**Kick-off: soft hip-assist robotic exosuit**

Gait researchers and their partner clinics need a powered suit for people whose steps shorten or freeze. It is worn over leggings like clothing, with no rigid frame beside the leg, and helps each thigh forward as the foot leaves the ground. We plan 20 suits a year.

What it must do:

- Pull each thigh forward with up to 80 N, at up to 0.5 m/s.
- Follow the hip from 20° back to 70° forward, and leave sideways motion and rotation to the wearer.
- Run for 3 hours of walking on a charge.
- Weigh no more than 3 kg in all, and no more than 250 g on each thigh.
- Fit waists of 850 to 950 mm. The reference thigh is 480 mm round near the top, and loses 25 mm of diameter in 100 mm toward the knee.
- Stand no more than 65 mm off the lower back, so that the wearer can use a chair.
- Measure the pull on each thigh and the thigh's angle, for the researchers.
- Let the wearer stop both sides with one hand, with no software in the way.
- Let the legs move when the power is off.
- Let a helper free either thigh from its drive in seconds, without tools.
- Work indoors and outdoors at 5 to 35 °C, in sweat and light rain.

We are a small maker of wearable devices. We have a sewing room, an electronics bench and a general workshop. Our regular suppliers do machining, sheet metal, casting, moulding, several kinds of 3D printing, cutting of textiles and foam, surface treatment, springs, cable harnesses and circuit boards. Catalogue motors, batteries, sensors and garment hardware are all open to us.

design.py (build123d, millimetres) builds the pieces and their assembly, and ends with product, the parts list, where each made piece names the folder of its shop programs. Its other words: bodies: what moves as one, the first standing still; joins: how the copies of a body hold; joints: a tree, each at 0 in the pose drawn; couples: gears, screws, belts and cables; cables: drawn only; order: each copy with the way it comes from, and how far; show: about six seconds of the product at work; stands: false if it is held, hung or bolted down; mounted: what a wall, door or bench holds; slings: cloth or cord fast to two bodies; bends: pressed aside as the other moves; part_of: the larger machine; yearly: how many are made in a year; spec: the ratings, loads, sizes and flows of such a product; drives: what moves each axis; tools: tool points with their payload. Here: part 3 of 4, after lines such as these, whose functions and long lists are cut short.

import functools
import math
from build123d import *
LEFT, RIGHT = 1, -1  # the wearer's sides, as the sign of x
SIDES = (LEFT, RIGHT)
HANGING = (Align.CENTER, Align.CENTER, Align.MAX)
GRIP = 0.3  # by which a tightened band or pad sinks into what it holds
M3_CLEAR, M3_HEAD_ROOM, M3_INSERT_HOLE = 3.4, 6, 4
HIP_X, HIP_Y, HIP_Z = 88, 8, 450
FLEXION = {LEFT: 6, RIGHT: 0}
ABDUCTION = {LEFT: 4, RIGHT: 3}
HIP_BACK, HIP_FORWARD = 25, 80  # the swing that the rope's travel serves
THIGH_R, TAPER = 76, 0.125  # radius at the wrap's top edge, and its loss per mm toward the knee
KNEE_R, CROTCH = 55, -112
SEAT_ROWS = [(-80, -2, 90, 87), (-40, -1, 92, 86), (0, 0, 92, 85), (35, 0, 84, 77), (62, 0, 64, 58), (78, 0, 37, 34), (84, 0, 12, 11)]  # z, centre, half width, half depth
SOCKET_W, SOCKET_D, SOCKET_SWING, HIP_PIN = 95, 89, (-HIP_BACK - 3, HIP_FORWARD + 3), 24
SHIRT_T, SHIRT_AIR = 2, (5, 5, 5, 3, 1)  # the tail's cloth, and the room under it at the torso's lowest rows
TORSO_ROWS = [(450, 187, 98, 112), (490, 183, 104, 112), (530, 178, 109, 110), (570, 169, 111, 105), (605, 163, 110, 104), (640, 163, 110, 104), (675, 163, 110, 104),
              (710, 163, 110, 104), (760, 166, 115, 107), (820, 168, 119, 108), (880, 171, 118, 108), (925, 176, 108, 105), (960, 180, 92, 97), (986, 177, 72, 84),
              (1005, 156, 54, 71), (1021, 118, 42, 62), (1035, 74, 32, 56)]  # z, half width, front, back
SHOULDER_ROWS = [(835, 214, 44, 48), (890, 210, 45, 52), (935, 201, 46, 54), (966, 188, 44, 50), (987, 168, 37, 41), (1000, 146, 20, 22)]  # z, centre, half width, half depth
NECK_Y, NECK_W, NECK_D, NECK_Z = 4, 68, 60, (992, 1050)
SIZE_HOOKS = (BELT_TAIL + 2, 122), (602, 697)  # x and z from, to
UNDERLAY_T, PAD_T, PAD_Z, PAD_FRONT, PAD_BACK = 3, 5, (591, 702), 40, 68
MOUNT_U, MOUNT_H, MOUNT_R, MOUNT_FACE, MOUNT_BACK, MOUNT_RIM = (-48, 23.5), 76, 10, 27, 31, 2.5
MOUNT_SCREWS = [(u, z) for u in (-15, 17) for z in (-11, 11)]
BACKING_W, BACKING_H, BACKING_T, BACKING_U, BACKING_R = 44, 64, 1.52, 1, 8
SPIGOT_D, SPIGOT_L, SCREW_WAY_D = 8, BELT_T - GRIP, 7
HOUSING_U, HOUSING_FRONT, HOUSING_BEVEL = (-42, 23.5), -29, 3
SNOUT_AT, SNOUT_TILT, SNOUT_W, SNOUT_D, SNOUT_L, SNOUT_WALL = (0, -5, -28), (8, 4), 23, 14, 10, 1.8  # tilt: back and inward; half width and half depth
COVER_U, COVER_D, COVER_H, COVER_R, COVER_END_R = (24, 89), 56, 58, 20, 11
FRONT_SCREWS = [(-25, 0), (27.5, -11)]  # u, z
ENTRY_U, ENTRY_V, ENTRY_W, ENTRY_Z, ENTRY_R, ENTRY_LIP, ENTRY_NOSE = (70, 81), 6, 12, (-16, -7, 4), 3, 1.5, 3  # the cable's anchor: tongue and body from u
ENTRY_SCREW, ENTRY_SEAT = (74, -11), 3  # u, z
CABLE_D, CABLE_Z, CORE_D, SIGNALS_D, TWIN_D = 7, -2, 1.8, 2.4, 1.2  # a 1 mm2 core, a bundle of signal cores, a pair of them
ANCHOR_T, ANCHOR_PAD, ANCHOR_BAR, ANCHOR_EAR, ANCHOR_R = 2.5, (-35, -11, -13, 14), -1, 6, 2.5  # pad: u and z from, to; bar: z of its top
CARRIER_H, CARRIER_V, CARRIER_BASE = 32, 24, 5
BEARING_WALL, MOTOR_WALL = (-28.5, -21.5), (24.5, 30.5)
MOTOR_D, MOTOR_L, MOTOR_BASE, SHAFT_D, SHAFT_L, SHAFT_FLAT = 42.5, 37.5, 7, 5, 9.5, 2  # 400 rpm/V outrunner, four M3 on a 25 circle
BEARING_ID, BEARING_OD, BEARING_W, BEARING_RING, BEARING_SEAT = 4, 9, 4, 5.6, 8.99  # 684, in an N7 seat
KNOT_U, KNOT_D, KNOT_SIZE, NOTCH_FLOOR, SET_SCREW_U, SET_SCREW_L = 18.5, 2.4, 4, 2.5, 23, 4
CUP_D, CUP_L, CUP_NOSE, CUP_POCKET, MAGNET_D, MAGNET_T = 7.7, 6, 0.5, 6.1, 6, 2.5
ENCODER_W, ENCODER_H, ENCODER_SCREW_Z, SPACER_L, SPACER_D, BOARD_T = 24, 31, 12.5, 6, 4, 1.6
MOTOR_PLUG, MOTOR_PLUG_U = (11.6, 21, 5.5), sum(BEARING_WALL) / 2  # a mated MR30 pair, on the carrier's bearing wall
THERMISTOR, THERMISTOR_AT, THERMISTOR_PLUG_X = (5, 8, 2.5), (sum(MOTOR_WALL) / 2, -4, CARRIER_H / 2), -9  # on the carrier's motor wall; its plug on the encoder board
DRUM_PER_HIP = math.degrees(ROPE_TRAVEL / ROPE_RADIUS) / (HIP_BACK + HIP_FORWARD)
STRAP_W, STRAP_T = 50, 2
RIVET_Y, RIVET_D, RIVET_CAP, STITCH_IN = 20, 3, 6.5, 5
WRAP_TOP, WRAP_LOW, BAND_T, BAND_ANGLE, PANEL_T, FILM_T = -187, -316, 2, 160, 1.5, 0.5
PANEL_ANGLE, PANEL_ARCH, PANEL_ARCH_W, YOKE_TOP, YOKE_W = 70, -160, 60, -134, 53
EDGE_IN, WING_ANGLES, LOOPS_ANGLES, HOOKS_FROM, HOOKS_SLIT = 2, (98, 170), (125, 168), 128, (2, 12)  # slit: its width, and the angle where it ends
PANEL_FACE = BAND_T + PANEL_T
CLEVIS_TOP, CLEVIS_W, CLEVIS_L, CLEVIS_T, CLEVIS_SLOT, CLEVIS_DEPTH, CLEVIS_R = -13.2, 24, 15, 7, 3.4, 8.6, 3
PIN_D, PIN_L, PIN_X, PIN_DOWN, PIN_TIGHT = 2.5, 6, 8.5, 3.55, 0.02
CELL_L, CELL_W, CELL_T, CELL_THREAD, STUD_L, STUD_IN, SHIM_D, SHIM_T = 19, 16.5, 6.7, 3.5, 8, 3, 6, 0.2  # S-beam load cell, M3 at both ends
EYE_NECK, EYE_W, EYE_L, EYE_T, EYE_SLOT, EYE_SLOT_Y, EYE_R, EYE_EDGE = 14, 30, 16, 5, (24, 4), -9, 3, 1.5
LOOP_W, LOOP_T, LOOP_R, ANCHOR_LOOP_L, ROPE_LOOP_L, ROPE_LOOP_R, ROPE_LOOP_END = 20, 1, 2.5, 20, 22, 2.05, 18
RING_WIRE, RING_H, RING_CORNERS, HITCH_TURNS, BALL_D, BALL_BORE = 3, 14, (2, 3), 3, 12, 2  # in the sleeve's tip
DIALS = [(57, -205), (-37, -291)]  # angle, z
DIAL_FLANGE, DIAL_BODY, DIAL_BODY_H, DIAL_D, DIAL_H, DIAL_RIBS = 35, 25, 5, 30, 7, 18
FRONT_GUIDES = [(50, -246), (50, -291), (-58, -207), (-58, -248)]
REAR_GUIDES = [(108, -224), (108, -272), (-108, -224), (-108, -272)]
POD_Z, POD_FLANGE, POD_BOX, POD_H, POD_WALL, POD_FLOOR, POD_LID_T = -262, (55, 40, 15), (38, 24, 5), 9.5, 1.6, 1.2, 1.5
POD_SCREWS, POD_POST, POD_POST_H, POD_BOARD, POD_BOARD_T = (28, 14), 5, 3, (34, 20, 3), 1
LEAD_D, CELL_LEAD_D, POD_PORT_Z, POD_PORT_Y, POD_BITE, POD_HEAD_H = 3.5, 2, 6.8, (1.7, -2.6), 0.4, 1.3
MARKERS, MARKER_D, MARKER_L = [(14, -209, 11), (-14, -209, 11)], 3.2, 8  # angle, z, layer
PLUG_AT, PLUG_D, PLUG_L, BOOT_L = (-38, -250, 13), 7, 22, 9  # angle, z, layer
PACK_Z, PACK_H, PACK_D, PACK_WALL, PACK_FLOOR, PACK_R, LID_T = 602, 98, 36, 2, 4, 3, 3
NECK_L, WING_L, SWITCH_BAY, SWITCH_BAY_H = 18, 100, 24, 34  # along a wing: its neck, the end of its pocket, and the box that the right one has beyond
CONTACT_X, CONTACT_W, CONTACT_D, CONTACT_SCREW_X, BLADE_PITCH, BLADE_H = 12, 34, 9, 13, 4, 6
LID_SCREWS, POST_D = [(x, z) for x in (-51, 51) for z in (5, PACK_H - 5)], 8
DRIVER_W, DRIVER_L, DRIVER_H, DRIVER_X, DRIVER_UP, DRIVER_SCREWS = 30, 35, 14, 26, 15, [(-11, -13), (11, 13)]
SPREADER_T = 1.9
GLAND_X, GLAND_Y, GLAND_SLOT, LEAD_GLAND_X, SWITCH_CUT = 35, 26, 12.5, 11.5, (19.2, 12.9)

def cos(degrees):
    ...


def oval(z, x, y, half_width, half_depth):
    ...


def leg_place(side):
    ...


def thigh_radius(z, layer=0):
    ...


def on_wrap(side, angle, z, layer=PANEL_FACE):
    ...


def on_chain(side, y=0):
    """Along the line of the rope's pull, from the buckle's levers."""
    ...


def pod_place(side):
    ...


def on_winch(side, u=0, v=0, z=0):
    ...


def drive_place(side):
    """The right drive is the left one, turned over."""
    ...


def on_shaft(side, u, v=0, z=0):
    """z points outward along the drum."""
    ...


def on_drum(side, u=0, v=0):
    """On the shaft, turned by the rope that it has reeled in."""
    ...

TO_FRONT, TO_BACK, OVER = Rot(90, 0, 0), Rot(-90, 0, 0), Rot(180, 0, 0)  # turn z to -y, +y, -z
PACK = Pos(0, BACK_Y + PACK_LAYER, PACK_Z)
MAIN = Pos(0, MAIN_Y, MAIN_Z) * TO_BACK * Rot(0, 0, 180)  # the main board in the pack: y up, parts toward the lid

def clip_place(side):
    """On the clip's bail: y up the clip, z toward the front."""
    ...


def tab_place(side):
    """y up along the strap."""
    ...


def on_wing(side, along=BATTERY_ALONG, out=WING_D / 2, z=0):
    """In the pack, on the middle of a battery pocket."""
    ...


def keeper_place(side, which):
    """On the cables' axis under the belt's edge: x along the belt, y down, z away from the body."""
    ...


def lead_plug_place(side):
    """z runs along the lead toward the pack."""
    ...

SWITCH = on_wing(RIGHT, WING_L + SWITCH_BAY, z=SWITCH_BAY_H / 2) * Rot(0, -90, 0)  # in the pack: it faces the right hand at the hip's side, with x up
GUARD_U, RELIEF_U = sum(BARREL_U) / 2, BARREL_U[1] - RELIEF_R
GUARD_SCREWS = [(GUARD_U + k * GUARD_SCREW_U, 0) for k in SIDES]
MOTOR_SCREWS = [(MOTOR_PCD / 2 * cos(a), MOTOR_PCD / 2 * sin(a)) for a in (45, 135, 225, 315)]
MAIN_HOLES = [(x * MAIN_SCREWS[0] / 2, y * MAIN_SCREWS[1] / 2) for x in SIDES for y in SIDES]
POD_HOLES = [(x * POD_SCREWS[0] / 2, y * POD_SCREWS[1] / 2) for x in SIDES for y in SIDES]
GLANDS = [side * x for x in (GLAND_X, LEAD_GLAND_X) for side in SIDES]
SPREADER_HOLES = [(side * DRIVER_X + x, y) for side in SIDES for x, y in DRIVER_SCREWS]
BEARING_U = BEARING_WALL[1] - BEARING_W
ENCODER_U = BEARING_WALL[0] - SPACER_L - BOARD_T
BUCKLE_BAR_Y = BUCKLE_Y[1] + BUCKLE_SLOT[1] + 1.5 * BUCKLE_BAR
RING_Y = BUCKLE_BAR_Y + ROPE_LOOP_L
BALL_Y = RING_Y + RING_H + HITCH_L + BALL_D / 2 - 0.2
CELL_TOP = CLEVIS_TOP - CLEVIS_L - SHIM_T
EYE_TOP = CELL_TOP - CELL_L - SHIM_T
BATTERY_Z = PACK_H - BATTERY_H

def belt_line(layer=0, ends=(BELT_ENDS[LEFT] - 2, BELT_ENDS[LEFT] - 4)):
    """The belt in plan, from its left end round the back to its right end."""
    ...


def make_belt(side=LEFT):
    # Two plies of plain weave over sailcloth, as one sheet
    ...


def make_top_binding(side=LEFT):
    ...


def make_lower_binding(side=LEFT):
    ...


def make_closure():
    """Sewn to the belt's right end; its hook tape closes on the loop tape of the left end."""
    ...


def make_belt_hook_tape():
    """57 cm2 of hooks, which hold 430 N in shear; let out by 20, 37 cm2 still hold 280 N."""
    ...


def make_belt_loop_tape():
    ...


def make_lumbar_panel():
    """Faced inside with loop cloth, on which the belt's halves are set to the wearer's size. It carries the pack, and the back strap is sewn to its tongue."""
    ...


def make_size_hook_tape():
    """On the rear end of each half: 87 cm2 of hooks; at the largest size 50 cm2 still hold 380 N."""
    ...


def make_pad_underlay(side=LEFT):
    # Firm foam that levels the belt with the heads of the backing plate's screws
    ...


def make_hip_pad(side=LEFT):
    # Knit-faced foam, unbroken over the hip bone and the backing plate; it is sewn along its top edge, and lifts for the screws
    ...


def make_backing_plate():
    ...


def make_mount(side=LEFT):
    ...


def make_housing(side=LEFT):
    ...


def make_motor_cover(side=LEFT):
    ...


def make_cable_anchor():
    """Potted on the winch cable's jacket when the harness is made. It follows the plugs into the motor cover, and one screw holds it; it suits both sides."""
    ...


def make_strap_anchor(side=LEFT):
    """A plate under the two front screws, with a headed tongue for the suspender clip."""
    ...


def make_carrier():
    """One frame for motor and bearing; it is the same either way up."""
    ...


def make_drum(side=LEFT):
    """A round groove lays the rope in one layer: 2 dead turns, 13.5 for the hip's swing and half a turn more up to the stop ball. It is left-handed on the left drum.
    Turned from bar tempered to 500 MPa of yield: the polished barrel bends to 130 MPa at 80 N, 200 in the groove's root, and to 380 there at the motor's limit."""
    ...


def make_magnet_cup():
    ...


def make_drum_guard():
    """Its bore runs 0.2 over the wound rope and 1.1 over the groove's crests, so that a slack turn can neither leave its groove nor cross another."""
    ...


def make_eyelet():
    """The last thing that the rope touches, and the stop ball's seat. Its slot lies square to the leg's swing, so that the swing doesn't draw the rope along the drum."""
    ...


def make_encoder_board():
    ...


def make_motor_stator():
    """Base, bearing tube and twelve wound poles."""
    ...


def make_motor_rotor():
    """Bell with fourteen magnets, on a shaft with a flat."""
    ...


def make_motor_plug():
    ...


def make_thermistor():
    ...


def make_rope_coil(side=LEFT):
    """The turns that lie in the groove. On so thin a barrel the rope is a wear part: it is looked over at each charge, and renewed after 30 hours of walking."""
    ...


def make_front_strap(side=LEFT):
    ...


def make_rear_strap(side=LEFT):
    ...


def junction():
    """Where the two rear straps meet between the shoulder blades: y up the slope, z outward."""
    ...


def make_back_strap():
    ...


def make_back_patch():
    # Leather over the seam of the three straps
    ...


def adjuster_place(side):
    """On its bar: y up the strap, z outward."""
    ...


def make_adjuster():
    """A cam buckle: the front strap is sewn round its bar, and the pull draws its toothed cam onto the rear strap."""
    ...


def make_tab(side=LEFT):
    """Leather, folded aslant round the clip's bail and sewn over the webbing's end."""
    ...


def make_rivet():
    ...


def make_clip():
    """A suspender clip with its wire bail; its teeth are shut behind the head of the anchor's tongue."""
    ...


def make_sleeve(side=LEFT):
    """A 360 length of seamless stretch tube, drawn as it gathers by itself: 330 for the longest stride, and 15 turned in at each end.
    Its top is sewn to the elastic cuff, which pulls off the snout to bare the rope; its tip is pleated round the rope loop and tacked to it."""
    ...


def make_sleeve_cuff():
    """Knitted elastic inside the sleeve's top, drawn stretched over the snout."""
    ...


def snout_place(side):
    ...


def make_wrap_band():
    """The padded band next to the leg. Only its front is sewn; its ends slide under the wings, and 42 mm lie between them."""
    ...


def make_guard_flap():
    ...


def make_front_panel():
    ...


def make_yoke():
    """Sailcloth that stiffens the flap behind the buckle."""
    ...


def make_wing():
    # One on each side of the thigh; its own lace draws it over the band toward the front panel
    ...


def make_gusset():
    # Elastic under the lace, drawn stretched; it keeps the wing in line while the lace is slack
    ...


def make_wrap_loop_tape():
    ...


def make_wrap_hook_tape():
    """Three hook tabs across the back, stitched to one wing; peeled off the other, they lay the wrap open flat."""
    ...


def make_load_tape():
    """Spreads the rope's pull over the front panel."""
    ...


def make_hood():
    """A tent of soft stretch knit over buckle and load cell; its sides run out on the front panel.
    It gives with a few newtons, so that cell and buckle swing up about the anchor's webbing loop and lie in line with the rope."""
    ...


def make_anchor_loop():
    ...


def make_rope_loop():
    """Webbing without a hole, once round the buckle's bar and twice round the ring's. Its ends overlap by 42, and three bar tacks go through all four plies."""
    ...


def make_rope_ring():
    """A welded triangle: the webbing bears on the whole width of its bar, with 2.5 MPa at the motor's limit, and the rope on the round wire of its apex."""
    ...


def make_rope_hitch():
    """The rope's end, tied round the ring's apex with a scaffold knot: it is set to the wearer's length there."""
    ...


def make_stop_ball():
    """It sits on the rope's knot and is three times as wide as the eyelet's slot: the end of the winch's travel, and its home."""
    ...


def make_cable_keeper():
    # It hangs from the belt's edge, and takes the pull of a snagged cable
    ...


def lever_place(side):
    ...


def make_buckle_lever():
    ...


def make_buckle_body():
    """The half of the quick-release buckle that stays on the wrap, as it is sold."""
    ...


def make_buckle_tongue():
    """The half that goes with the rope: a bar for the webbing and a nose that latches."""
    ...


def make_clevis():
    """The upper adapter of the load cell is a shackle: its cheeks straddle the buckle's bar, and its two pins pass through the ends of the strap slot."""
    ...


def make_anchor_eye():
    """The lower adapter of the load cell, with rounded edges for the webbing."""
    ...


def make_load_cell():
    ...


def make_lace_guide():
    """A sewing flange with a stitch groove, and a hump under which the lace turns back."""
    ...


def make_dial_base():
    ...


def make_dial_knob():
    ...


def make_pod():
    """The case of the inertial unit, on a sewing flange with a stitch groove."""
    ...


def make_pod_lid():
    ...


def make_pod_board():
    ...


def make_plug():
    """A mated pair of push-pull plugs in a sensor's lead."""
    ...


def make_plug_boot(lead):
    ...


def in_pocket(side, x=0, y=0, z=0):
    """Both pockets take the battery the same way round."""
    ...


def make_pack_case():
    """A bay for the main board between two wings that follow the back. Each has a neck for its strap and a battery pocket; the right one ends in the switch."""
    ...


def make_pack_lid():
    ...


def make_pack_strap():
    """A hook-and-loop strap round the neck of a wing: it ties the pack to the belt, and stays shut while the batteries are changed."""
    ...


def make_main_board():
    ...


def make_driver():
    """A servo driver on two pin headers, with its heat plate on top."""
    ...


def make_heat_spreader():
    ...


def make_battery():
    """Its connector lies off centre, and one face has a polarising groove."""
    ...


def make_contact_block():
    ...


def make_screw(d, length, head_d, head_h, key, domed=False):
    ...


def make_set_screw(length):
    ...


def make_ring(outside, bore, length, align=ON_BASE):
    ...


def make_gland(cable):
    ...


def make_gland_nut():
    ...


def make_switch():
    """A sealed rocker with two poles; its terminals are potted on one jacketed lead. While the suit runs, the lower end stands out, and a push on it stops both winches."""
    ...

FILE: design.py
def torso_rings(insets):
    """Sections with the belt's shape, from the lowest up, each so far inside the shirt's face."""
    waist = belt_line(GRIP - UNDERLAY_T - PAD_T, SIDES)
    spots = [waist @ ((k + 0.5) / 36) for k in range(36)]
    _, wide, front, back = TORSO_ROWS[5]
    sizes = [(z, *[size - inset for size in rest]) for (z, *rest), inset in zip(TORSO_ROWS, insets)]
    return [Face(Wire([Edge.make_spline([(p.X * w / wide, p.Y * (f / front if p.Y < 0 else b / back), z) for p in spots], periodic=True, parameters=list(range(37)))])) for z, w, f, b in sizes]


def hip_socket():
    with BuildPart() as socket:
        with BuildSketch():
            Ellipse(SOCKET_W, SOCKET_D)
            split(bisect_by=Plane.XZ)
        revolve(axis=Axis.X)
    return socket.part


def make_mannequin_torso():
    rings, socket, neck = torso_rings([SHIRT_T + air for air in SHIRT_AIR] + [0] * len(TORSO_ROWS)), hip_socket(), make_mannequin_neck()
    shoulder = Solid.make_loft([oval(z, x, NECK_Y, w, d) for z, x, w, d in SHOULDER_ROWS])
    thighs = [Rot(-angle, 0, 0) * Solid.extrude(Face(oval(0, 0, 0, SOCKET_W - 0.5, SOCKET_D - 0.5)), (0, 0, -200)) for angle in SOCKET_SWING]
    with BuildPart() as torso:
        loft(rings)
        add([shoulder, shoulder.mirror(Plane.YZ)])
        add(neck, mode=Mode.SUBTRACT)
        for side in SIDES:
            with Locations((side * HIP_X, HIP_Y, HIP_Z)):
                for room in (socket, *thighs):
                    add(room, mode=Mode.SUBTRACT)
        with Locations((0, HIP_Y, HIP_Z)):
            Cylinder(HIP_PIN / 2, 3 * HIP_X, rotation=(0, 90, 0))
    return torso.part


def make_mannequin_shirt():
    """The tail below the belt, which a raised thigh lifts."""
    outside, inside, socket = torso_rings([0] * len(SHIRT_AIR)), torso_rings([SHIRT_T] * len(SHIRT_AIR)), hip_socket()
    with BuildPart() as shirt:
        loft(outside)
        loft(inside, mode=Mode.SUBTRACT)
        with Locations(*[(side * HIP_X, HIP_Y, HIP_Z) for side in SIDES]):
            add(socket, mode=Mode.SUBTRACT)
    return shirt.part


def make_mannequin_neck():
    with BuildPart() as neck:
        with BuildSketch(Plane.XY.offset(NECK_Z[0])):
            with Locations((0, NECK_Y)):
                Ellipse(NECK_W, NECK_D)
        extrude(amount=NECK_Z[1] - NECK_Z[0])
    return neck.part


def make_mannequin_leg(side=LEFT):
    top, knee = thigh_radius(CROTCH, GRIP), WRAP_TOP + (KNEE_R - thigh_radius(WRAP_TOP, GRIP)) / TAPER
    ball = (KNEE_R - HIP_Z) / cos(ABDUCTION[RIGHT])
    seat = Solid.make_loft([oval(CROTCH, 0, 0, top, top), *[oval(z, side * x, 0, w, d) for z, x, w, d in SEAT_ROWS]])
    with BuildPart() as leg:
        with BuildSketch(Plane.XZ):
            with BuildLine():
                Polyline((0, ball - KNEE_R), (0, CROTCH), (top, CROTCH), (KNEE_R, knee), (KNEE_R, ball))
                RadiusArc((KNEE_R, ball), (0, ball - KNEE_R), KNEE_R)
            make_face()
        revolve(axis=Axis.Z)
        add(seat)
        middle = leg_place(side).inverse() * Pos(0, HIP_Y, HIP_Z) * Rot(0, side * 90, 0)
        split(bisect_by=Plane(middle).offset(1))
        with Locations(middle):
            Cylinder(HIP_PIN / 2 + 0.1, 3 * HIP_X + 0.4, mode=Mode.SUBTRACT)
    return leg.part


def button_screw(d, length):
    return make_screw(d, length, 1.9 * d, 0.55 * d, {2.5: 1.5, 3: 2}[d], True)


def cap_screw(d, length):
    return make_screw(d, length, {2: 3.8, 2.5: 4.5, 3: 5.5}[d], d, d - 0.5)


def on_driver(x, y, z=0):
    return PACK * MAIN * Pos(x, DRIVER_UP + y, BOARD_T + z)


if __name__ == "__main__":
    size_tape, backing, carrier, stator, rotor = make_size_hook_tape(), make_backing_plate(), make_carrier(), make_motor_stator(), make_motor_rotor()
    cup, guard, eyelet, encoder, clip, rivet, adjuster = make_magnet_cup(), make_drum_guard(), make_eyelet(), make_encoder_board(), make_clip(), make_rivet(), make_adjuster()
    band, flap, front, wing, yoke, tape, hood = make_wrap_band(), make_guard_flap(), make_front_panel(), make_wing(), make_yoke(), make_load_tape(), make_hood()
    gusset, loop_tape, hook_tape, rope_loop, keeper = make_gusset(), make_wrap_loop_tape(), make_wrap_hook_tape(), make_rope_loop(), make_cable_keeper()
    loop, buckle, tongue, lever, clevis, cell, eye = make_anchor_loop(), make_buckle_body(), make_buckle_tongue(), make_buckle_lever(), make_clevis(), make_load_cell(), make_anchor_eye()
    guide, dial, knob, pod, pod_lid, pod_board, plug, boot = make_lace_guide(), make_dial_base(), make_dial_knob(), make_pod(), make_pod_lid(), make_pod_board(), make_plug(), make_plug_boot(CELL_LEAD_D)
    pack_strap, driver, battery, contact, gland, gland_nut = make_pack_strap(), make_driver(), make_battery(), make_contact_block(), make_gland(CABLE_D), make_gland_nut()
    outer_ring, inner_ring = make_ring(BEARING_OD, BEARING_RING + 0.4, BEARING_W), make_ring(BEARING_RING, BEARING_ID, BEARING_W)
    magnet, spacer, pin, insert = make_ring(MAGNET_D, 0, MAGNET_T), make_ring(SPACER_D, 2.2, SPACER_L), make_ring(PIN_D, 0, PIN_L), make_ring(M3_INSERT_HOLE, 3, 4, HANGING)
    motor_plug, set_screw, stud = make_motor_plug(), make_set_screw(SET_SCREW_L), make_ring(3, 0, STUD_L, HANGING)
    cable_anchor, thermistor, lead_gland, lead_boot, shim = make_cable_anchor(), make_thermistor(), make_gland(LEAD_D), make_plug_boot(LEAD_D), make_ring(SHIM_D, 3.1, SHIM_T)
    cuff, ring, hitch, ball, marker = make_sleeve_cuff(), make_rope_ring(), make_rope_hitch(), make_stop_ball(), make_ring(MARKER_D, CELL_LEAD_D, MARKER_L, Align.CENTER)
    assembly = Compound(children=[
        Location() * make_belt(LEFT),  # Left belt-1
        Location() * make_belt(RIGHT),  # Right belt-1
        Location() * make_lumbar_panel(),  # Lumbar panel-1
        *[Pos(0, 0, sum(SIZE_HOOKS[1]) / 2) * Rot(0, 90 - 90 * s, 0) * size_tape for s in SIDES],  # Size hook tape
        Location() * make_top_binding(LEFT),  # Left top binding-1
        Location() * make_top_binding(RIGHT),  # Right top binding-1
        Location() * make_lower_binding(LEFT),  # Left lower binding-1
        Location() * make_lower_binding(RIGHT),  # Right lower binding-1

        Location() * make_closure(),  # Closure flap-1
        Location() * make_belt_hook_tape(),  # Belt hook tape-1
        Location() * make_belt_loop_tape(),  # Belt loop tape-1
        *[keeper_place(s, k) * keeper for s in SIDES for k in range(2)],  # Cable keeper
        Location() * make_pad_underlay(LEFT),  # Left pad underlay-1
        Location() * make_pad_underlay(RIGHT),  # Right pad underlay-1
        Location() * make_hip_pad(LEFT),  # Left hip pad-1
        Location() * make_hip_pad(RIGHT),  # Right hip pad-1
        *[on_winch(s, BACKING_U, MOUNT_BACK + SPIGOT_L) * Rot(0, 90 - 90 * s, 0) * TO_BACK * backing for s in SIDES],  # Backing plate
        *[on_winch(s, u, MOUNT_BACK + SPIGOT_L + BACKING_T, z) * TO_BACK * button_screw(3, 16) for s in SIDES for u, z in MOUNT_SCREWS],  # Belt screw
        on_winch(LEFT) * make_mount(LEFT),  # Left mount-1
        on_winch(RIGHT) * make_mount(RIGHT),  # Right mount-1
        on_winch(LEFT) * make_housing(LEFT),  # Left housing-1
        on_winch(RIGHT) * make_housing(RIGHT),  # Right housing-1
        on_winch(LEFT) * make_motor_cover(LEFT),  # Left motor cover-1
        on_winch(RIGHT) * make_motor_cover(RIGHT),  # Right motor cover-1
        *[on_winch(s, 0, ENTRY_V) * Rot(0, 0, 90 - 90 * s) * cable_anchor for s in SIDES],  # Cable anchor
        on_winch(LEFT) * make_strap_anchor(LEFT),  # Left strap anchor-1
        on_winch(RIGHT) * make_strap_anchor(RIGHT),  # Right strap anchor-1
        *[on_winch(s, u, HOUSING_FRONT - ANCHOR_T, z) * TO_FRONT * button_screw(3, 12) for s in SIDES for u, z in FRONT_SCREWS],  # Front screw
        *[on_winch(s, FRONT_SCREWS[1][0], COVER_D / 2) * TO_BACK * button_screw(3, 10) for s in SIDES],  # Cover screw
        *[on_winch(s, ENTRY_SCREW[0], ENTRY_V - ENTRY_W / 2 - ENTRY_SEAT, ENTRY_SCREW[1]) * TO_FRONT * make_screw(2.2, 9.5, 4.2, 1.8, 0, True) for s in SIDES],  # Clamp screw
        *[drive_place(s) * carrier for s in SIDES],  # Carrier
        *[on_shaft(s, MOTOR_WALL[1]) * stator for s in SIDES],  # Motor stator
        *[on_drum(s, MOTOR_WALL[1]) * rotor for s in SIDES],  # Motor rotor
        *[on_shaft(s, MOTOR_WALL[0], v, z) * OVER * cap_screw(3, 10) for s in SIDES for v, z in MOTOR_SCREWS],  # Motor screw
        on_drum(LEFT) * make_drum(LEFT),  # Left drum-1
        on_drum(RIGHT) * make_drum(RIGHT),  # Right drum-1
        *[on_drum(s, SET_SCREW_U, -SHAFT_FLAT - SET_SCREW_L) * TO_FRONT * set_screw for s in SIDES],  # Set screw
        on_drum(LEFT) * make_rope_coil(LEFT),  # Left rope-1
        on_drum(RIGHT) * make_rope_coil(RIGHT),  # Right rope-1
        *[on_shaft(s, BEARING_U) * outer_ring for s in SIDES],  # Bearing outer ring
        *[on_shaft(s, BEARING_U) * inner_ring for s in SIDES],  # Bearing inner ring
        *[on_shaft(s, BEARING_U) * OVER * cup for s in SIDES],  # Magnet cup
        *[on_shaft(s, BEARING_U - CUP_L) * magnet for s in SIDES],  # Magnet
        *[on_shaft(s, ENCODER_U) * encoder for s in SIDES],  # Encoder board
        *[on_shaft(s, ENCODER_U + BOARD_T, 0, k * ENCODER_SCREW_Z) * spacer for s in SIDES for k in SIDES],  # Encoder spacer
        *[on_shaft(s, ENCODER_U, 0, k * ENCODER_SCREW_Z) * OVER * cap_screw(2, 12) for s in SIDES for k in SIDES],  # Encoder screw
        *[on_winch(s, MOTOR_PLUG_U, 0, CARRIER_H / 2) * motor_plug for s in SIDES],  # Motor plug
        *[on_winch(s, *THERMISTOR_AT) * thermistor for s in SIDES],  # Motor thermistor
        *[on_winch(s, GUARD_U) * guard for s in SIDES],  # Drum guard
        *[on_winch(s, u, CARRIER_V, z) * TO_BACK * cap_screw(3, 12) for s in SIDES for u, z in GUARD_SCREWS],  # Guard screw
        *[snout_place(s) * Pos(0, 0, -SNOUT_L) * eyelet for s in SIDES],  # Rope eyelet
        *[clip_place(s) * clip for s in SIDES],  # Suspender clip
        tab_place(LEFT) * make_tab(LEFT),  # Left tab-1
        tab_place(RIGHT) * make_tab(RIGHT),  # Right tab-1
        *[tab_place(s) * Pos(0, RIVET_Y) * rivet for s in SIDES],  # Tab rivet
        Location() * make_front_strap(LEFT),  # Left front strap-1
        Location() * make_front_strap(RIGHT),  # Right front strap-1
        Location() * make_rear_strap(LEFT),  # Left rear strap-1
        Location() * make_rear_strap(RIGHT),  # Right rear strap-1
        Location() * make_back_strap(),  # Back strap-1
        junction().offset(STRAP_T / 2).location * make_back_patch(),  # Back patch-1
        *[adjuster_place(s) * adjuster for s in SIDES],  # Strap adjuster
        *[snout_place(s) * cuff for s in SIDES],  # Sleeve cuff
        Location() * make_sleeve(LEFT),  # Left sleeve-1
        Location() * make_sleeve(RIGHT),  # Right sleeve-1
        *[leg_place(s) * band for s in SIDES],  # Wrap band
        *[leg_place(s) * flap for s in SIDES],  # Guard flap
        *[leg_place(s) * front for s in SIDES],  # Front panel
        *[leg_place(s) * Rot(0, 0, s * k * (PANEL_ANGLE + WING_ANGLES[0]) / 2) * gusset for s in SIDES for k in SIDES],  # Gusset
        *[leg_place(s) * Rot(0, 0, s * k * sum(WING_ANGLES) / 2) * wing for s in SIDES for k in SIDES],  # Wing
        *[leg_place(s) * Rot(0, 0, s * k * sum(LOOPS_ANGLES) / 2) * loop_tape for s in SIDES for k in SIDES],  # Wrap loop tape
        *[leg_place(s) * Rot(0, 0, 180) * hook_tape for s in SIDES],  # Wrap hook tape
        *[leg_place(s) * yoke for s in SIDES],  # Yoke
        *[leg_place(s) * tape for s in SIDES],  # Load tape
        *[leg_place(s) * hood for s in SIDES],  # Hood
        *[on_chain(s, BALL_Y) * TO_BACK * ball for s in SIDES],  # Stop ball
        *[on_chain(s, RING_Y + RING_H) * hitch for s in SIDES],  # Rope hitch
        *[on_chain(s, RING_Y) * ring for s in SIDES],  # Rope ring
        *[on_chain(s, BUCKLE_BAR_Y) * rope_loop for s in SIDES],  # Rope loop
        *[on_chain(s) * tongue for s in SIDES],  # Buckle tongue
        *[on_chain(s) * buckle for s in SIDES],  # Buckle body
        *[on_chain(s) * lever_place(k) * lever for s in SIDES for k in SIDES],  # Buckle lever
        *[on_chain(s, CLEVIS_TOP) * clevis for s in SIDES],  # Clevis
        *[on_chain(s, CLEVIS_TOP - PIN_DOWN) * Pos(k * PIN_X, 0, -PIN_L / 2) * pin for s in SIDES for k in SIDES],  # Clevis pin
        *[on_chain(s, CELL_TOP - CELL_L / 2) * cell for s in SIDES],  # Load cell
        *[on_chain(s, CELL_TOP - CELL_L / 2 + k * (CELL_L / 2 + STUD_L - STUD_IN)) * Rot(-90 * k, 0, 0) * stud for s in SIDES for k in SIDES],  # Cell stud
        *[on_chain(s, CELL_TOP - CELL_L / 2 + k * CELL_L / 2) * Rot(-90 * k, 0, 0) * shim for s in SIDES for k in SIDES],  # Cell shim
        *[on_chain(s, EYE_TOP) * eye for s in SIDES],  # Anchor eye
        *[on_chain(s, EYE_TOP - EYE_L + LOOP_R) * loop for s in SIDES],  # Anchor loop
        *[on_wrap(s, a, z) * dial for s in SIDES for a, z in DIALS],  # Dial base
        *[on_wrap(s, a, z, PANEL_FACE + DIAL_BODY_H) * knob for s in SIDES for a, z in DIALS],  # Dial knob
        *[on_wrap(s, a, z) * Rot(0, 0, 180 * ((s * a < 0) != (abs(a) > 90))) * guide for s in SIDES for a, z in FRONT_GUIDES + REAR_GUIDES],  # Lace guide
        *[pod_place(s) * pod for s in SIDES],  # Sensor pod
        *[pod_place(s) * Pos(0, 0, POD_POST_H) * pod_board for s in SIDES],  # Pod board
        *[pod_place(s) * Pos(0, 0, POD_H) * pod_lid for s in SIDES],  # Pod lid
        *[pod_place(s) * Pos(x, y, POD_H + POD_LID_T - POD_HEAD_H) * make_screw(1.6, 10, 3.2, 1.3, 0, True) for s in SIDES for x, y in POD_HOLES],  # Pod screw
        *[on_wrap(s, *PLUG_AT) * TO_BACK * plug for s in SIDES],  # Cell plug
        *[on_wrap(s, *PLUG_AT) * Rot(90 * k, 0, 0) * Pos(0, 0, PLUG_L / 2) * boot for s in SIDES for k in SIDES],  # Plug boot
        *[on_wrap(s, *at) * Rot(0, 90, 0) * marker for s in SIDES for at in MARKERS],  # Lead marker
        *[lead_plug_place(s) * plug for s in SIDES],  # Lead plug
        *[lead_plug_place(s) * Rot(90 - 90 * k, 0, 0) * Pos(0, 0, PLUG_L / 2) * lead_boot for s in SIDES for k in SIDES],  # Lead boot
        PACK * make_pack_case(),  # Pack case-1
        PACK * Pos(0, PACK_D, PACK_H / 2) * TO_BACK * Rot(0, 0, 180) * make_pack_lid(),  # Pack lid-1
        *[PACK * Pos(x, PACK_D, z) * TO_BACK * insert for x, z in LID_SCREWS],  # Insert
        *[PACK * MAIN * Pos(x, y) * insert for x, y in MAIN_HOLES],  # Insert
        *[PACK * Pos(x, PACK_D + LID_T, z) * TO_BACK * button_screw(3, 8) for x, z in LID_SCREWS],  # Lid screw
        *[PACK * MAIN * Pos(x, y, BOARD_T) * button_screw(3, 6) for x, y in MAIN_HOLES],  # Board screw
        PACK * MAIN * make_main_board(),  # Main board-1
        *[on_driver(-s * DRIVER_X, 0) * driver for s in SIDES],  # Servo driver
        on_driver(0, 0, DRIVER_H) * make_heat_spreader(),  # Heat spreader-1
        *[on_driver(x, y, DRIVER_H + SPREADER_T) * button_screw(2.5, 6) for x, y in SPREADER_HOLES],  # Spreader screw
        *[PACK * in_pocket(s, CONTACT_X, z=PACK_WALL) * contact for s in SIDES],  # Battery contact
        *[PACK * in_pocket(s, CONTACT_X + k * CONTACT_SCREW_X) * OVER * button_screw(2.5, 6) for s in SIDES for k in SIDES],  # Contact screw
        *[PACK * in_pocket(s, z=BATTERY_Z) * battery for s in SIDES],  # Battery
        *[PACK * on_wing(s, NECK_L / 2, z=PACK_H / 2) * Rot(90, 90, 0) * pack_strap for s in SIDES],  # Pack strap
        *[PACK * Pos(s * GLAND_X, GLAND_Y) * OVER * gland for s in SIDES],  # Cable gland
        *[PACK * Pos(s * LEAD_GLAND_X, GLAND_Y) * OVER * lead_gland for s in SIDES],  # Lead gland
        *[PACK * Pos(x, GLAND_Y, PACK_FLOOR) * gland_nut for x in GLANDS],  # Gland nut
        PACK * SWITCH * make_switch(),  # Power switch-1
        Location() * make_mannequin_torso(),  # Mannequin torso-1
        Location() * make_mannequin_shirt(),  # Shirt tail-1
        Location() * make_mannequin_neck(),  # Mannequin neck-1
        leg_place(LEFT) * make_mannequin_leg(LEFT),  # Left mannequin leg-1
        leg_place(RIGHT) * make_mannequin_leg(RIGHT),  # Right mannequin leg-1
    ])


# The product

HAND = {LEFT: "Left", RIGHT: "Right"}
BLACK_CLOTH, NYLON, SLEEVE_CLOTH = "#1d1d1f fabric", "#3b3a39 plastic", "#2a2932 fabric"
ANODISED, ROPE, ROPE_WHITE = "#202022 anodised", "braided UHMWPE rope 1.8 mm", "#e8e6dc fabric"
MANNEQUIN, MOTOR = "display mannequin with jointed hips, in shirt and leggings", "brushless outrunner motor 42.5 x 37.5, 400 rpm/V, 14.4 V 20 A"
BUCKLE, DIAL, PLUG = "quick-release buckle for 20 mm webbing, a strap slot on each half", "lace tension dial 30 mm with ratchet", "sealed in-line push-pull plug and socket, IP67 when mated, {} poles, keyed"


def made(name, material, finish, **more):
    return {name: {"folder": name.lower().replace(" ", "_"), "material": material, "finish": finish, **more}}


def made_pair(name, material, finish, **more):
    return {**made("Left " + name, material, finish, **more), **made("Right " + name, material, finish, **more)}


def tapped(d, pitch, start, end):
    return {"male": False, "d": d, "pitch": pitch, "from": list(start), "to": list(end)}


def copies(side, name, each=1):
    """That side's copies of a piece that both sides share."""
    return [f"{name}-{k + 1 + each * (side == RIGHT)}" for k in range(each)]


def one(side, name):
    """That side's copy; a name in lower case is a handed piece."""
    return f"{HAND[side]} {name}-1" if name[0].islower() else copies(side, name)[0]


def body(side, name):
    return f"{HAND[side].lower()} {name}"


def spot(place, x=0, y=0, z=0):
    return [round(v, 3) for v in (place * Pos(x, y, z)).position]


def way(place, x=0, y=0, z=0):
    return [round(v, 5) for v in ((place * Pos(x, y, z)).position - place.position).normalized()]


def put(names, direction=None, travel=40):
    return {"put": [names] if isinstance(names, str) else names, **({"from": direction, "travel": travel} if direction else {})}


def laid(names, how="wound"):
    return {**put(names), "in_place": how}


pieces = {
    **made_pair("belt", "fabric", BLACK_CLOTH), **made_pair("top binding", "fabric", BLACK_CLOTH), **made_pair("lower binding", "fabric", BLACK_CLOTH),
    **made("Lumbar panel", "fabric", BLACK_CLOTH), **made("Size hook tape", "fabric", BLACK_CLOTH), **made("Closure flap", "fabric", BLACK_CLOTH),
    **made("Belt hook tape", "fabric", BLACK_CLOTH), **made("Belt loop tape", "fabric", BLACK_CLOTH), **made("Cable keeper", "fabric", BLACK_CLOTH),
    **made_pair("pad underlay", "foam", "#262628 foam"), **made_pair("hip pad", "foam", "#262628 foam"), **made("Backing plate", "aluminium 5052-H32", ANODISED),
    **made_pair("mount", "PA12", NYLON), **made_pair("housing", "PA12", NYLON), **made_pair("motor cover", "PA12", NYLON), **made("Cable anchor", "PA12", NYLON),
    **made_pair("strap anchor", "aluminium 6061-T6", ANODISED),
    **made("Carrier", "aluminium 6061-T6", "aluminium"), **made_pair("drum", "stainless steel 420", "stainless steel"), **made("Magnet cup", "aluminium 6061-T6", "aluminium"),
    **made("Drum guard", "acetal (POM)", "white plastic"), **made("Rope eyelet", "aluminium 6061-T6", "aluminium"), **made("Encoder board", "FR4", "green plastic"),
    **made_pair("tab", "leather", "#c27d48 leather"), **made_pair("front strap", "fabric", BLACK_CLOTH), **made_pair("rear strap", "fabric", BLACK_CLOTH),
    **made("Back strap", "fabric", BLACK_CLOTH), **made("Back patch", "leather", "#c27d48 leather"),
    **made("Wrap band", "fabric", BLACK_CLOTH), **made("Guard flap", "fabric", BLACK_CLOTH), **made("Front panel", "fabric", BLACK_CLOTH), **made("Wing", "fabric", BLACK_CLOTH),
    **made("Gusset", "fabric", BLACK_CLOTH), **made("Wrap loop tape", "fabric", BLACK_CLOTH), **made("Wrap hook tape", "fabric", BLACK_CLOTH),
    **made("Yoke", "fabric", "#34383b plastic"), **made("Load tape", "fabric", BLACK_CLOTH), **made("Hood", "fabric", BLACK_CLOTH),
    **made("Rope loop", "fabric", "#3a3a3c fabric"), **made("Anchor loop", "fabric", BLACK_CLOTH),
    **made("Clevis", "aluminium 6061-T6", "aluminium", threads=[tapped(3, 0.5, (0, -CLEVIS_L, 0), (0, -CLEVIS_DEPTH, 0))]),
    **made("Anchor eye", "aluminium 6061-T6", ANODISED, threads=[tapped(3, 0.5, (0, 0, 0), (0, EYE_SLOT_Y + EYE_SLOT[1] / 2, 0))]), **made("Lace guide", "PA12", "#2a2a2a plastic"),
    **made("Sensor pod", "PA12", NYLON), **made("Pod lid", "PA12", NYLON), **made("Pod board", "FR4", "green plastic"),
    **made("Pack case", "PA12", NYLON), **made("Pack lid", "PA12", NYLON), **made("Pack strap", "fabric", BLACK_CLOTH),
    **made("Main board", "FR4", "green plastic"), **made("Heat spreader", "aluminium 5052-H32", "aluminium"),
    "Motor stator": {"bought": MOTOR, "finish": "copper", "grams": 96, "threads": [tapped(3, 0.5, (x, y, 0), (x, y, MOTOR_BASE - 1)) for x, y in MOTOR_SCREWS]},
    "Motor rotor": {"bought": MOTOR, "finish": "blackened steel", "grams": 60},
    "Motor plug": {"bought": "MR30 plug and socket, 3 poles, 30 A at the peak, keyed", "finish": "yellow plastic", "grams": 3},
    **{f"{hand} rope": {"bought": ROPE, "material": "fabric", "finish": ROPE_WHITE, "grams": 1} for hand in HAND.values()},
    "Rope hitch": {"bought": ROPE + ", its knotted end", "material": "fabric", "finish": ROPE_WHITE},
    "Rope ring": {"bought": "welded triangle ring for 20 mm webbing, 3 mm wire", "material": "stainless steel 316", "finish": "stainless steel"},
    "Stop ball": {"bought": "rope stopper ball 12 mm, 2 mm bore, polyurethane 95 Shore A", "material": "TPU", "finish": "black plastic"},
    **{f"{hand} sleeve": {"bought": "tubular stretch knit, 40 wide laid flat, by the metre", "material": "fabric", "finish": SLEEVE_CLOTH} for hand in HAND.values()},
    "Lead marker": {"bought": "heat-shrink marker sleeve for a 2 mm lead, 8 long", "material": "LDPE", "finish": "white plastic"},
    "Bearing outer ring": {"bought": "BEARING 684"}, "Bearing inner ring": {"bought": "BEARING 684"}, "Magnet": {"bought": "MAGNET 6x2.5"},  # magnetised across its diameter
    "Encoder spacer": {"bought": "nylon spacer 4 x 2.2 x 6", "material": "PA6", "finish": "white plastic"},
    "Motor thermistor": {"bought": "NTC thermistor 10k in a flat housing, with lead and keyed plug", "finish": "black plastic", "grams": 0.5},
    "Suspender clip": {"bought": "suspender clip with 50 mm bail of 3.5 mm wire", "finish": "blackened steel", "grams": 19},
    "Strap adjuster": {"bought": "toothed cam buckle for 50 mm webbing, holds 300 N", "finish": "#1f1f1f plastic", "grams": 8},
    "Sleeve cuff": {"bought": "knitted elastic cuff, 8 wide, 80 round when slack", "material": "fabric", "finish": SLEEVE_CLOTH},
    "Tab rivet": {"bought": "double-cap rivet 3 x 4", "material": "brass C260", "finish": "#4a3420 paint"},
    "Buckle body": {"bought": BUCKLE, "finish": "#2c343a paint", "grams": 12}, "Buckle tongue": {"bought": BUCKLE, "finish": "#2c343a paint", "grams": 5},
    "Buckle lever": {"bought": BUCKLE, "finish": "brass", "grams": 1.2},
    "Load cell": {"bought": "S-beam load cell 445 N, 350 ohm, M3", "finish": "aluminium", "grams": 9,
                  "threads": [tapped(3, 0.5, (0, k * CELL_L / 2, 0), (0, k * (CELL_L / 2 - CELL_THREAD), 0)) for k in SIDES]},
    "Dial base": {"bought": DIAL, "finish": "#232323 plastic", "grams": 5}, "Dial knob": {"bought": DIAL, "finish": "#2e3032 plastic", "grams": 5},
    "Cell shim": {"bought": "shim washer DIN 988 3 x 6 x 0.2", "finish": "stainless steel"},  # picked so that each adapter comes tight on the cell's face, and in its plane
    "Cell plug": {"bought": PLUG.format(4), "finish": "chrome", "grams": 7}, "Plug boot": {"bought": PLUG.format(4), "finish": "black rubber", "grams": 0.3},
    "Lead plug": {"bought": PLUG.format(5), "finish": "chrome", "grams": 7}, "Lead boot": {"bought": PLUG.format(5), "finish": "black rubber", "grams": 0.3},
    "Servo driver": {"bought": "pin-mounted servo drive module 8-55 V 30 A, CAN", "finish": "#b99a4a paint", "grams": 19,
                     "threads": [tapped(2.5, 0.45, (x, y, DRIVER_H), (x, y, DRIVER_H - 5)) for x, y in DRIVER_SCREWS]},
    "Battery": {"bought": "lithium-ion smart battery 14.4 V 50 Wh with protection and thermistor, keyed", "finish": "black plastic", "grams": 240},
    "Battery contact": {"bought": "five-blade battery connector 10 A", "finish": "black plastic", "grams": 5,
                        "threads": [tapped(2.5, 0.45, (k * CONTACT_SCREW_X, 0, 0), (k * CONTACT_SCREW_X, 0, 7)) for k in SIDES]},
    "Cable gland": {"bought": "GLAND M12", "finish": "black plastic"}, "Lead gland": {"bought": "GLAND M12", "finish": "black plastic"},  # for cables of 3.5 to 7
    "Gland nut": {"bought": "gland lock nut M12 x 1.5", "material": "PA6", "finish": "black plastic", "threads": [tapped(12, 1.5, (0, 0, 0), (0, 0, 3))]},
    "Power switch": {"bought": "sealed snap-in rocker switch 19.2 x 12.9, two poles, IP67, gold contacts 28 V 0.1 A, potted four-core lead", "material": "PA6", "finish": "black plastic", "grams": 6},
    "Insert": {"bought": "INSERT M3x4"}, "Clevis pin": {"bought": "ISO2338 2.5x6"},
    # The screws of the winch and the load cell's studs go in with thread-locking compound
    "Belt screw": {"bought": "ISO7380 M3x16"}, "Front screw": {"bought": "ISO7380 M3x12", "finish": "stainless steel"}, "Cover screw": {"bought": "ISO7380 M3x10"},
    "Clamp screw": {"bought": "TAPPING 2.2x9.5", "finish": "blackened steel"}, "Motor screw": {"bought": "ISO4762 M3x10"}, "Guard screw": {"bought": "ISO4762 M3x12"},
    "Encoder screw": {"bought": "ISO4762 M2x12"}, "Set screw": {"bought": "ISO4026 M3x4"}, "Cell stud": {"bought": "ROD M3x8"},
    "Pod screw": {"bought": "TAPPING 1.6x10", "finish": "stainless steel"}, "Board screw": {"bought": "ISO7380 M3x6"}, "Lid screw": {"bought": "ISO7380 M3x8"},
    "Spreader screw": {"bought": "ISO7380 M2.5x6"}, "Contact screw": {"bought": "ISO7380 M2.5x6"},
    "Mannequin torso": {"bought": MANNEQUIN, "prop": True, "finish": "#77757a fabric"}, "Mannequin neck": {"bought": MANNEQUIN, "prop": True, "finish": "white plastic"},
    "Shirt tail": {"bought": MANNEQUIN, "prop": True, "material": "fabric", "finish": "#77757a fabric"},
    "Left mannequin leg": {"bought": MANNEQUIN, "prop": True, "finish": "#6b6a7a fabric"}, "Right mannequin leg": {"bought": MANNEQUIN, "prop": True, "finish": "#6b6a7a fabric"},
}

THIGH_PIECES = {"Wrap band": 1, "Guard flap": 1, "Front panel": 1, "Gusset": 2, "Wing": 2, "Wrap loop tape": 2, "Wrap hook tape": 1,
                "Yoke": 1, "Load tape": 1, "Hood": 1, "Stop ball": 1, "Rope hitch": 1, "Rope ring": 1, "Rope loop": 1, "Buckle tongue": 1, "Buckle body": 1,
                "Buckle lever": 2, "Clevis": 1, "Clevis pin": 2, "Load cell": 1, "Cell stud": 2, "Cell shim": 2, "Anchor eye": 1, "Anchor loop": 1, "Dial base": 2, "Lace guide": 8,
                "Sensor pod": 1, "Pod board": 1, "Pod lid": 1, "Pod screw": 4, "Cell plug": 1, "Plug boot": 2, "Lead marker": 2}
DIAL_NAMES = ("outer dial", "inner dial")


def side_bodies(side):
    return {body(side, "thigh"): [one(side, "mannequin leg"), *[c for name, each in THIGH_PIECES.items() for c in copies(side, name, each)]],
            body(side, "drum"): [one(side, name) for name in ("Motor rotor", "drum", "Set screw", "rope", "Bearing inner ring", "Magnet cup", "Magnet")],
            **{body(side, name): [knob] for name, knob in zip(DIAL_NAMES, copies(side, "Dial knob", 2))}}


def side_joints(side):
    swing = [-HIP_BACK - FLEXION[side], HIP_FORWARD - FLEXION[side]]
    return [{"name": body(side, "winch"), "type": "hinge", "on": "waist", "moves": body(side, "drum"), "at": spot(on_winch(side)), "axis": way(on_winch(side), -1),
             "range": [round(a * DRUM_PER_HIP) for a in swing]},
            {"name": body(side, "hip"), "type": "hinge", "on": "waist", "moves": body(side, "thigh"), "at": spot(leg_place(side)), "axis": [-1, 0, 0], "range": swing},
            *[{"name": body(side, name), "type": "hinge", "on": body(side, "thigh"), "moves": body(side, name), "at": spot(on_wrap(side, *at)), "axis": way(on_wrap(side, *at), z=-1), "holds_by": [knob, base]}
              for name, at, knob, base in zip(DIAL_NAMES, DIALS, copies(side, "Dial knob", 2), copies(side, "Dial base", 2))]]


def side_joins(side):
    # Plastic flanges are bonded to the cloth, then stitched through. Hook tape is sewn at one end only, and where it closes on loop tape no join is listed
    guides, wings, loops = copies(side, "Lace guide", 8), copies(side, "Wing", 2), copies(side, "Wrap loop tape", 2)
    pairs = {"sew": [("tab", "front strap"), ("sleeve", "Sleeve cuff"), ("sleeve", "Rope loop"), ("top binding", "belt"), ("lower binding", "belt"), ("Size hook tape", "belt"),
                     ("Guard flap", "Wrap band"), ("Front panel", "Wrap band"), ("hip pad", "pad underlay"),
                     ("Front panel", "Guard flap"), ("Yoke", "Guard flap"), ("Load tape", "Front panel"), ("Hood", "Front panel"), ("Anchor loop", "Load tape"), ("front strap", "Strap adjuster")],
             "glue": [("pad underlay", "belt"), ("Magnet cup", "drum"), ("Magnet", "Magnet cup"), ("Motor plug", "Carrier"), ("Motor thermistor", "Carrier"), ("Rope eyelet", "housing"), ("Sensor pod", "Front panel")],
             "press": [("Bearing outer ring", "Carrier")],
             "clamp": [("Suspender clip", "strap anchor"), ("Strap adjuster", "rear strap"), ("Wrap band", "mannequin leg"), ("Sleeve cuff", "housing")],
             "tie": [("Rope hitch", "Rope ring"), ("Rope loop", "Rope ring")],  # the rope is knotted round the ring, and the webbing wound twice round it
             "linked": [("rope", "drum"), ("Rope loop", "Buckle tongue"), ("Anchor loop", "Anchor eye")]}
    return [*[[one(side, a), one(side, b), how] for how, some in pairs.items() for a, b in some],
            *[[one(side, "rear strap"), name, "sew"] for name in ("Back strap-1", "Back patch-1")], [one(side, "Pack strap"), "Lumbar panel-1", "sew"],
            *[[keeper, one(side, "lower binding"), "sew"] for keeper in copies(side, "Cable keeper", 2)],
            [one(side, "Pack strap"), "Pack case-1", "clamp"], [one(side, "Battery"), "Pack case-1", "snap"], [one(side, "Servo driver"), "Main board-1", "solder"],
            *[[gusset, panel, "sew"] for gusset, wing in zip(copies(side, "Gusset", 2), wings) for panel in (one(side, "Front panel"), wing)],
            *[[loop, wing, "sew"] for loop, wing in zip(loops, wings)], [one(side, "Wrap hook tape"), loops[side == RIGHT], "sew"],
            *[[part, one(side, "Front panel"), "glue"] for part in guides[:4] + copies(side, "Dial base", 2)], *[[part, wings[k // 2], "glue"] for k, part in enumerate(guides[4:])],
            *[[pin, one(side, "Clevis"), "press"] for pin in copies(side, "Clevis pin", 2)]]


def winch_group(side):
    here = on_winch(side)
    outward, inward, front, back, up = way(here, side), way(here, -side), way(here, y=-1), way(here, y=1), [0, 0, 1]
    return {"group": body(side, "winch"), "steps": [
        put(one(side, "Carrier")), put([one(side, "Bearing outer ring"), one(side, "Bearing inner ring")], outward, 70),
        put(one(side, "Drum guard"), front, 50), put(copies(side, "Guard screw", 2), back, 20),
        {"group": body(side, "motor"), "steps": [put([one(side, "Motor stator"), one(side, "Motor rotor")]), put(one(side, "drum"), inward, 20)]},
        put("@" + body(side, "motor"), outward, 70), put(copies(side, "Motor screw", 4), inward, 70), put(one(side, "Set screw"), way(on_drum(side), y=-1), 8),  # with the drum's shoulder on its bearing
        put(one(side, "Magnet cup"), inward, 15), put(one(side, "Magnet"), inward, 15), put(copies(side, "Encoder spacer", 2), inward, 15),
        put(one(side, "Encoder board"), inward, 15), put(copies(side, "Encoder screw", 2), inward, 20), put([one(side, "Motor plug"), one(side, "Motor thermistor")], up, 15), laid(one(side, "rope")),
        # The finished cable goes in plugs first, with its anchor behind them, and its leads are pressed into the channels
        {"group": body(side, "cover"), "steps": [put(one(side, "motor cover")), put(one(side, "Cable anchor"), outward, 25), put(one(side, "Clamp screw"), front, 50)]},
        put("@" + body(side, "cover"), outward, 60), put(one(side, "Cover screw"), back, 15),
        {"group": body(side, "block"), "steps": [put(one(side, "housing")), put(one(side, "Rope eyelet"), way(snout_place(side), z=-1), 15)]},
        {"put": ["@" + body(side, "block")], "path": [[3 * v for v in front], [80 * v for v in inward]]}, put(one(side, "strap anchor"), front, 20), put(copies(side, "Front screw", 2), front, 20), put(one(side, "mount"), back, 20)]}


def wrap_group(side):
    chain, guides = on_chain(side), copies(side, "Lace guide", 8)
    front, up, down = way(chain, z=1), way(chain, y=1), way(chain, y=-1)
    studs, shims, pod_front = copies(side, "Cell stud", 2), copies(side, "Cell shim", 2), way(pod_place(side), z=1)
    return {"group": body(side, "wrap"), "steps": [
        put(one(side, "Wrap band")), put(one(side, "Guard flap"), up, 20), *[put(one(side, name), front, 90) for name in ("Front panel", "Yoke", "Load tape")],
        *[put(part, way(on_wrap(side, k * sum(angles) / 2, WRAP_TOP), z=1), 30) for name, angles in (("Gusset", (PANEL_ANGLE, WING_ANGLES[0])), ("Wing", WING_ANGLES), ("Wrap loop tape", LOOPS_ANGLES))
          for k, part in zip(SIDES, copies(side, name, 2))],
        put(one(side, "Wrap hook tape"), way(leg_place(side), y=1), 50),
        *[put(part, way(on_wrap(side, *at), z=1), 20) for part, at in zip(guides, FRONT_GUIDES + REAR_GUIDES)],
        *[put([base, knob], way(on_wrap(side, *at), z=1), 20) for base, knob, at in zip(copies(side, "Dial base", 2), copies(side, "Dial knob", 2), DIALS)],
        put(one(side, "Sensor pod"), pod_front, 20), put(one(side, "Pod board"), pod_front, 20), put(one(side, "Pod lid"), pod_front, 20), put(copies(side, "Pod screw", 4), pod_front, 20),
        {"group": body(side, "anchor"), "steps": [
            put(one(side, "Load cell")), put(studs[0], up, 10), put(studs[1], down, 10), put(shims[0], up, 10), put(shims[1], down, 10), put(one(side, "Clevis"), up, 15), put(one(side, "Anchor eye"), down, 15),
            put([one(side, "Buckle body"), one(side, "Buckle tongue"), *copies(side, "Buckle lever", 2)], up, 20), put(copies(side, "Clevis pin", 2), front, 15),
            put(one(side, "Rope ring"), up, 10), laid([one(side, "Anchor loop"), one(side, "Rope loop")], "threaded")]},
        put("@" + body(side, "anchor"), front, 30), put(one(side, "Hood"), front, 50), put([one(side, "Cell plug"), *copies(side, "Plug boot", 2)], way(on_wrap(side, *PLUG_AT[:2]), z=1), 20),
        put(copies(side, "Lead marker", 2), front, 20)]}


def dressing(side):
    here = on_winch(side)
    return [put("@" + body(side, "winch"), way(here, y=-1), 60), put(one(side, "Backing plate"), way(here, y=1), 30), put(copies(side, "Belt screw", 4), way(here, y=1), 30),
            put(one(side, "pad underlay"), [-side, 0, 0], 30), put(one(side, "hip pad"), [-side, 0, 0], 30),
            *[put(keeper, way(keeper_place(side, k), z=1), 15) for k, keeper in enumerate(copies(side, "Cable keeper", 2))],
            {"group": body(side, "webbing"), "steps": [put(one(side, "Strap adjuster")), laid(one(side, "front strap"), "threaded")]},
            {"group": body(side, "brace"), "steps": [put(one(side, "Suspender clip")), laid(one(side, "tab"), "threaded"), put("@" + body(side, "webbing"), way(tab_place(side), y=1), 50),
                                                     put(one(side, "Tab rivet"), way(tab_place(side), z=1), 15)]},
            put("@" + body(side, "brace"), way(clip_place(side), side), 40),
            wrap_group(side), put("@" + body(side, "wrap"), way(on_chain(side), y=-1), 40), put([one(side, "Lead plug"), *copies(side, "Lead boot", 2)], [side, 0, 0], 20),
            put(one(side, "Stop ball"), way(on_chain(side), y=1), 15), laid(one(side, "Rope hitch"), "tied"),
            *[laid(one(side, name), "threaded") for name in ("rear strap", "Sleeve cuff", "sleeve")]]

REARWARD, UPWARD, DOWNWARD = [0, 1, 0], [0, 0, 1], [0, 0, -1]
pack_group = {"group": "pack", "steps": [
    put("Pack case-1"), put([f"Insert-{k}" for k in range(1, 9)], REARWARD),
    {"group": "controller", "steps": [put("Main board-1"), put(["Servo driver-1", "Servo driver-2"], REARWARD, 20), put("Heat spreader-1", REARWARD, 20), put([f"Spreader screw-{k}" for k in range(1, 5)], REARWARD, 20)]},
    put("@controller", REARWARD), put([f"Board screw-{k}" for k in range(1, 5)], REARWARD),
    put(["Battery contact-1", "Battery contact-2"], UPWARD, 110), put([f"Contact screw-{k}" for k in range(1, 5)], DOWNWARD, 15),
    *[{"group": f"gland {k}", "steps": [put(gland), put(f"Gland nut-{k}", UPWARD, 10)]} for k, gland in enumerate(("Cable gland-1", "Cable gland-2", "Lead gland-1", "Lead gland-2"), 1)],
    *[put(f"@gland {k}", REARWARD, 25) for k in range(1, 5)],
    put("Power switch-1", way(SWITCH, z=1), 25), put("Pack lid-1", REARWARD, 20), put([f"Lid screw-{k}" for k in range(1, 5)], REARWARD, 15), put(["Battery-1", "Battery-2"], UPWARD, 95)]}


def run(d, finish, stations):
    """A cable through (body, point) stations; where no direction is given, it follows its neighbours."""
    points = [Vector(s[1]) for s in stations]
    ways = [((points[min(k + 1, len(points) - 1)] - p).normalized() if k + 1 < len(points) else Vector()) + ((p - points[k - 1]).normalized() if k else Vector()) for k, p in enumerate(points)]
    return {"d": d, "finish": finish, "through": [[s[0], s[1], s[2] if len(s) > 2 else [round(v, 4) for v in w.normalized()]] for s, w in zip(stations, ways)]}


def cores(d, finish, stations):
    """Three cores side by side along one way."""
    middle, across, beside = run(d, finish, stations)["through"], Vector(1, 1, 1), []
    for _, _, heading in middle:
        across = (across - Vector(heading) * across.dot(Vector(heading))).normalized()
        beside.append([across.rotate(Axis((0, 0, 0), heading), turn) * (d / 2 / cos(30)) for turn in (0, 120, 240)])
    return [run(d, finish, [(on, spot(Pos(at), *steps[k]), heading) for (on, at, heading), steps in zip(middle, beside)]) for k in range(3)]
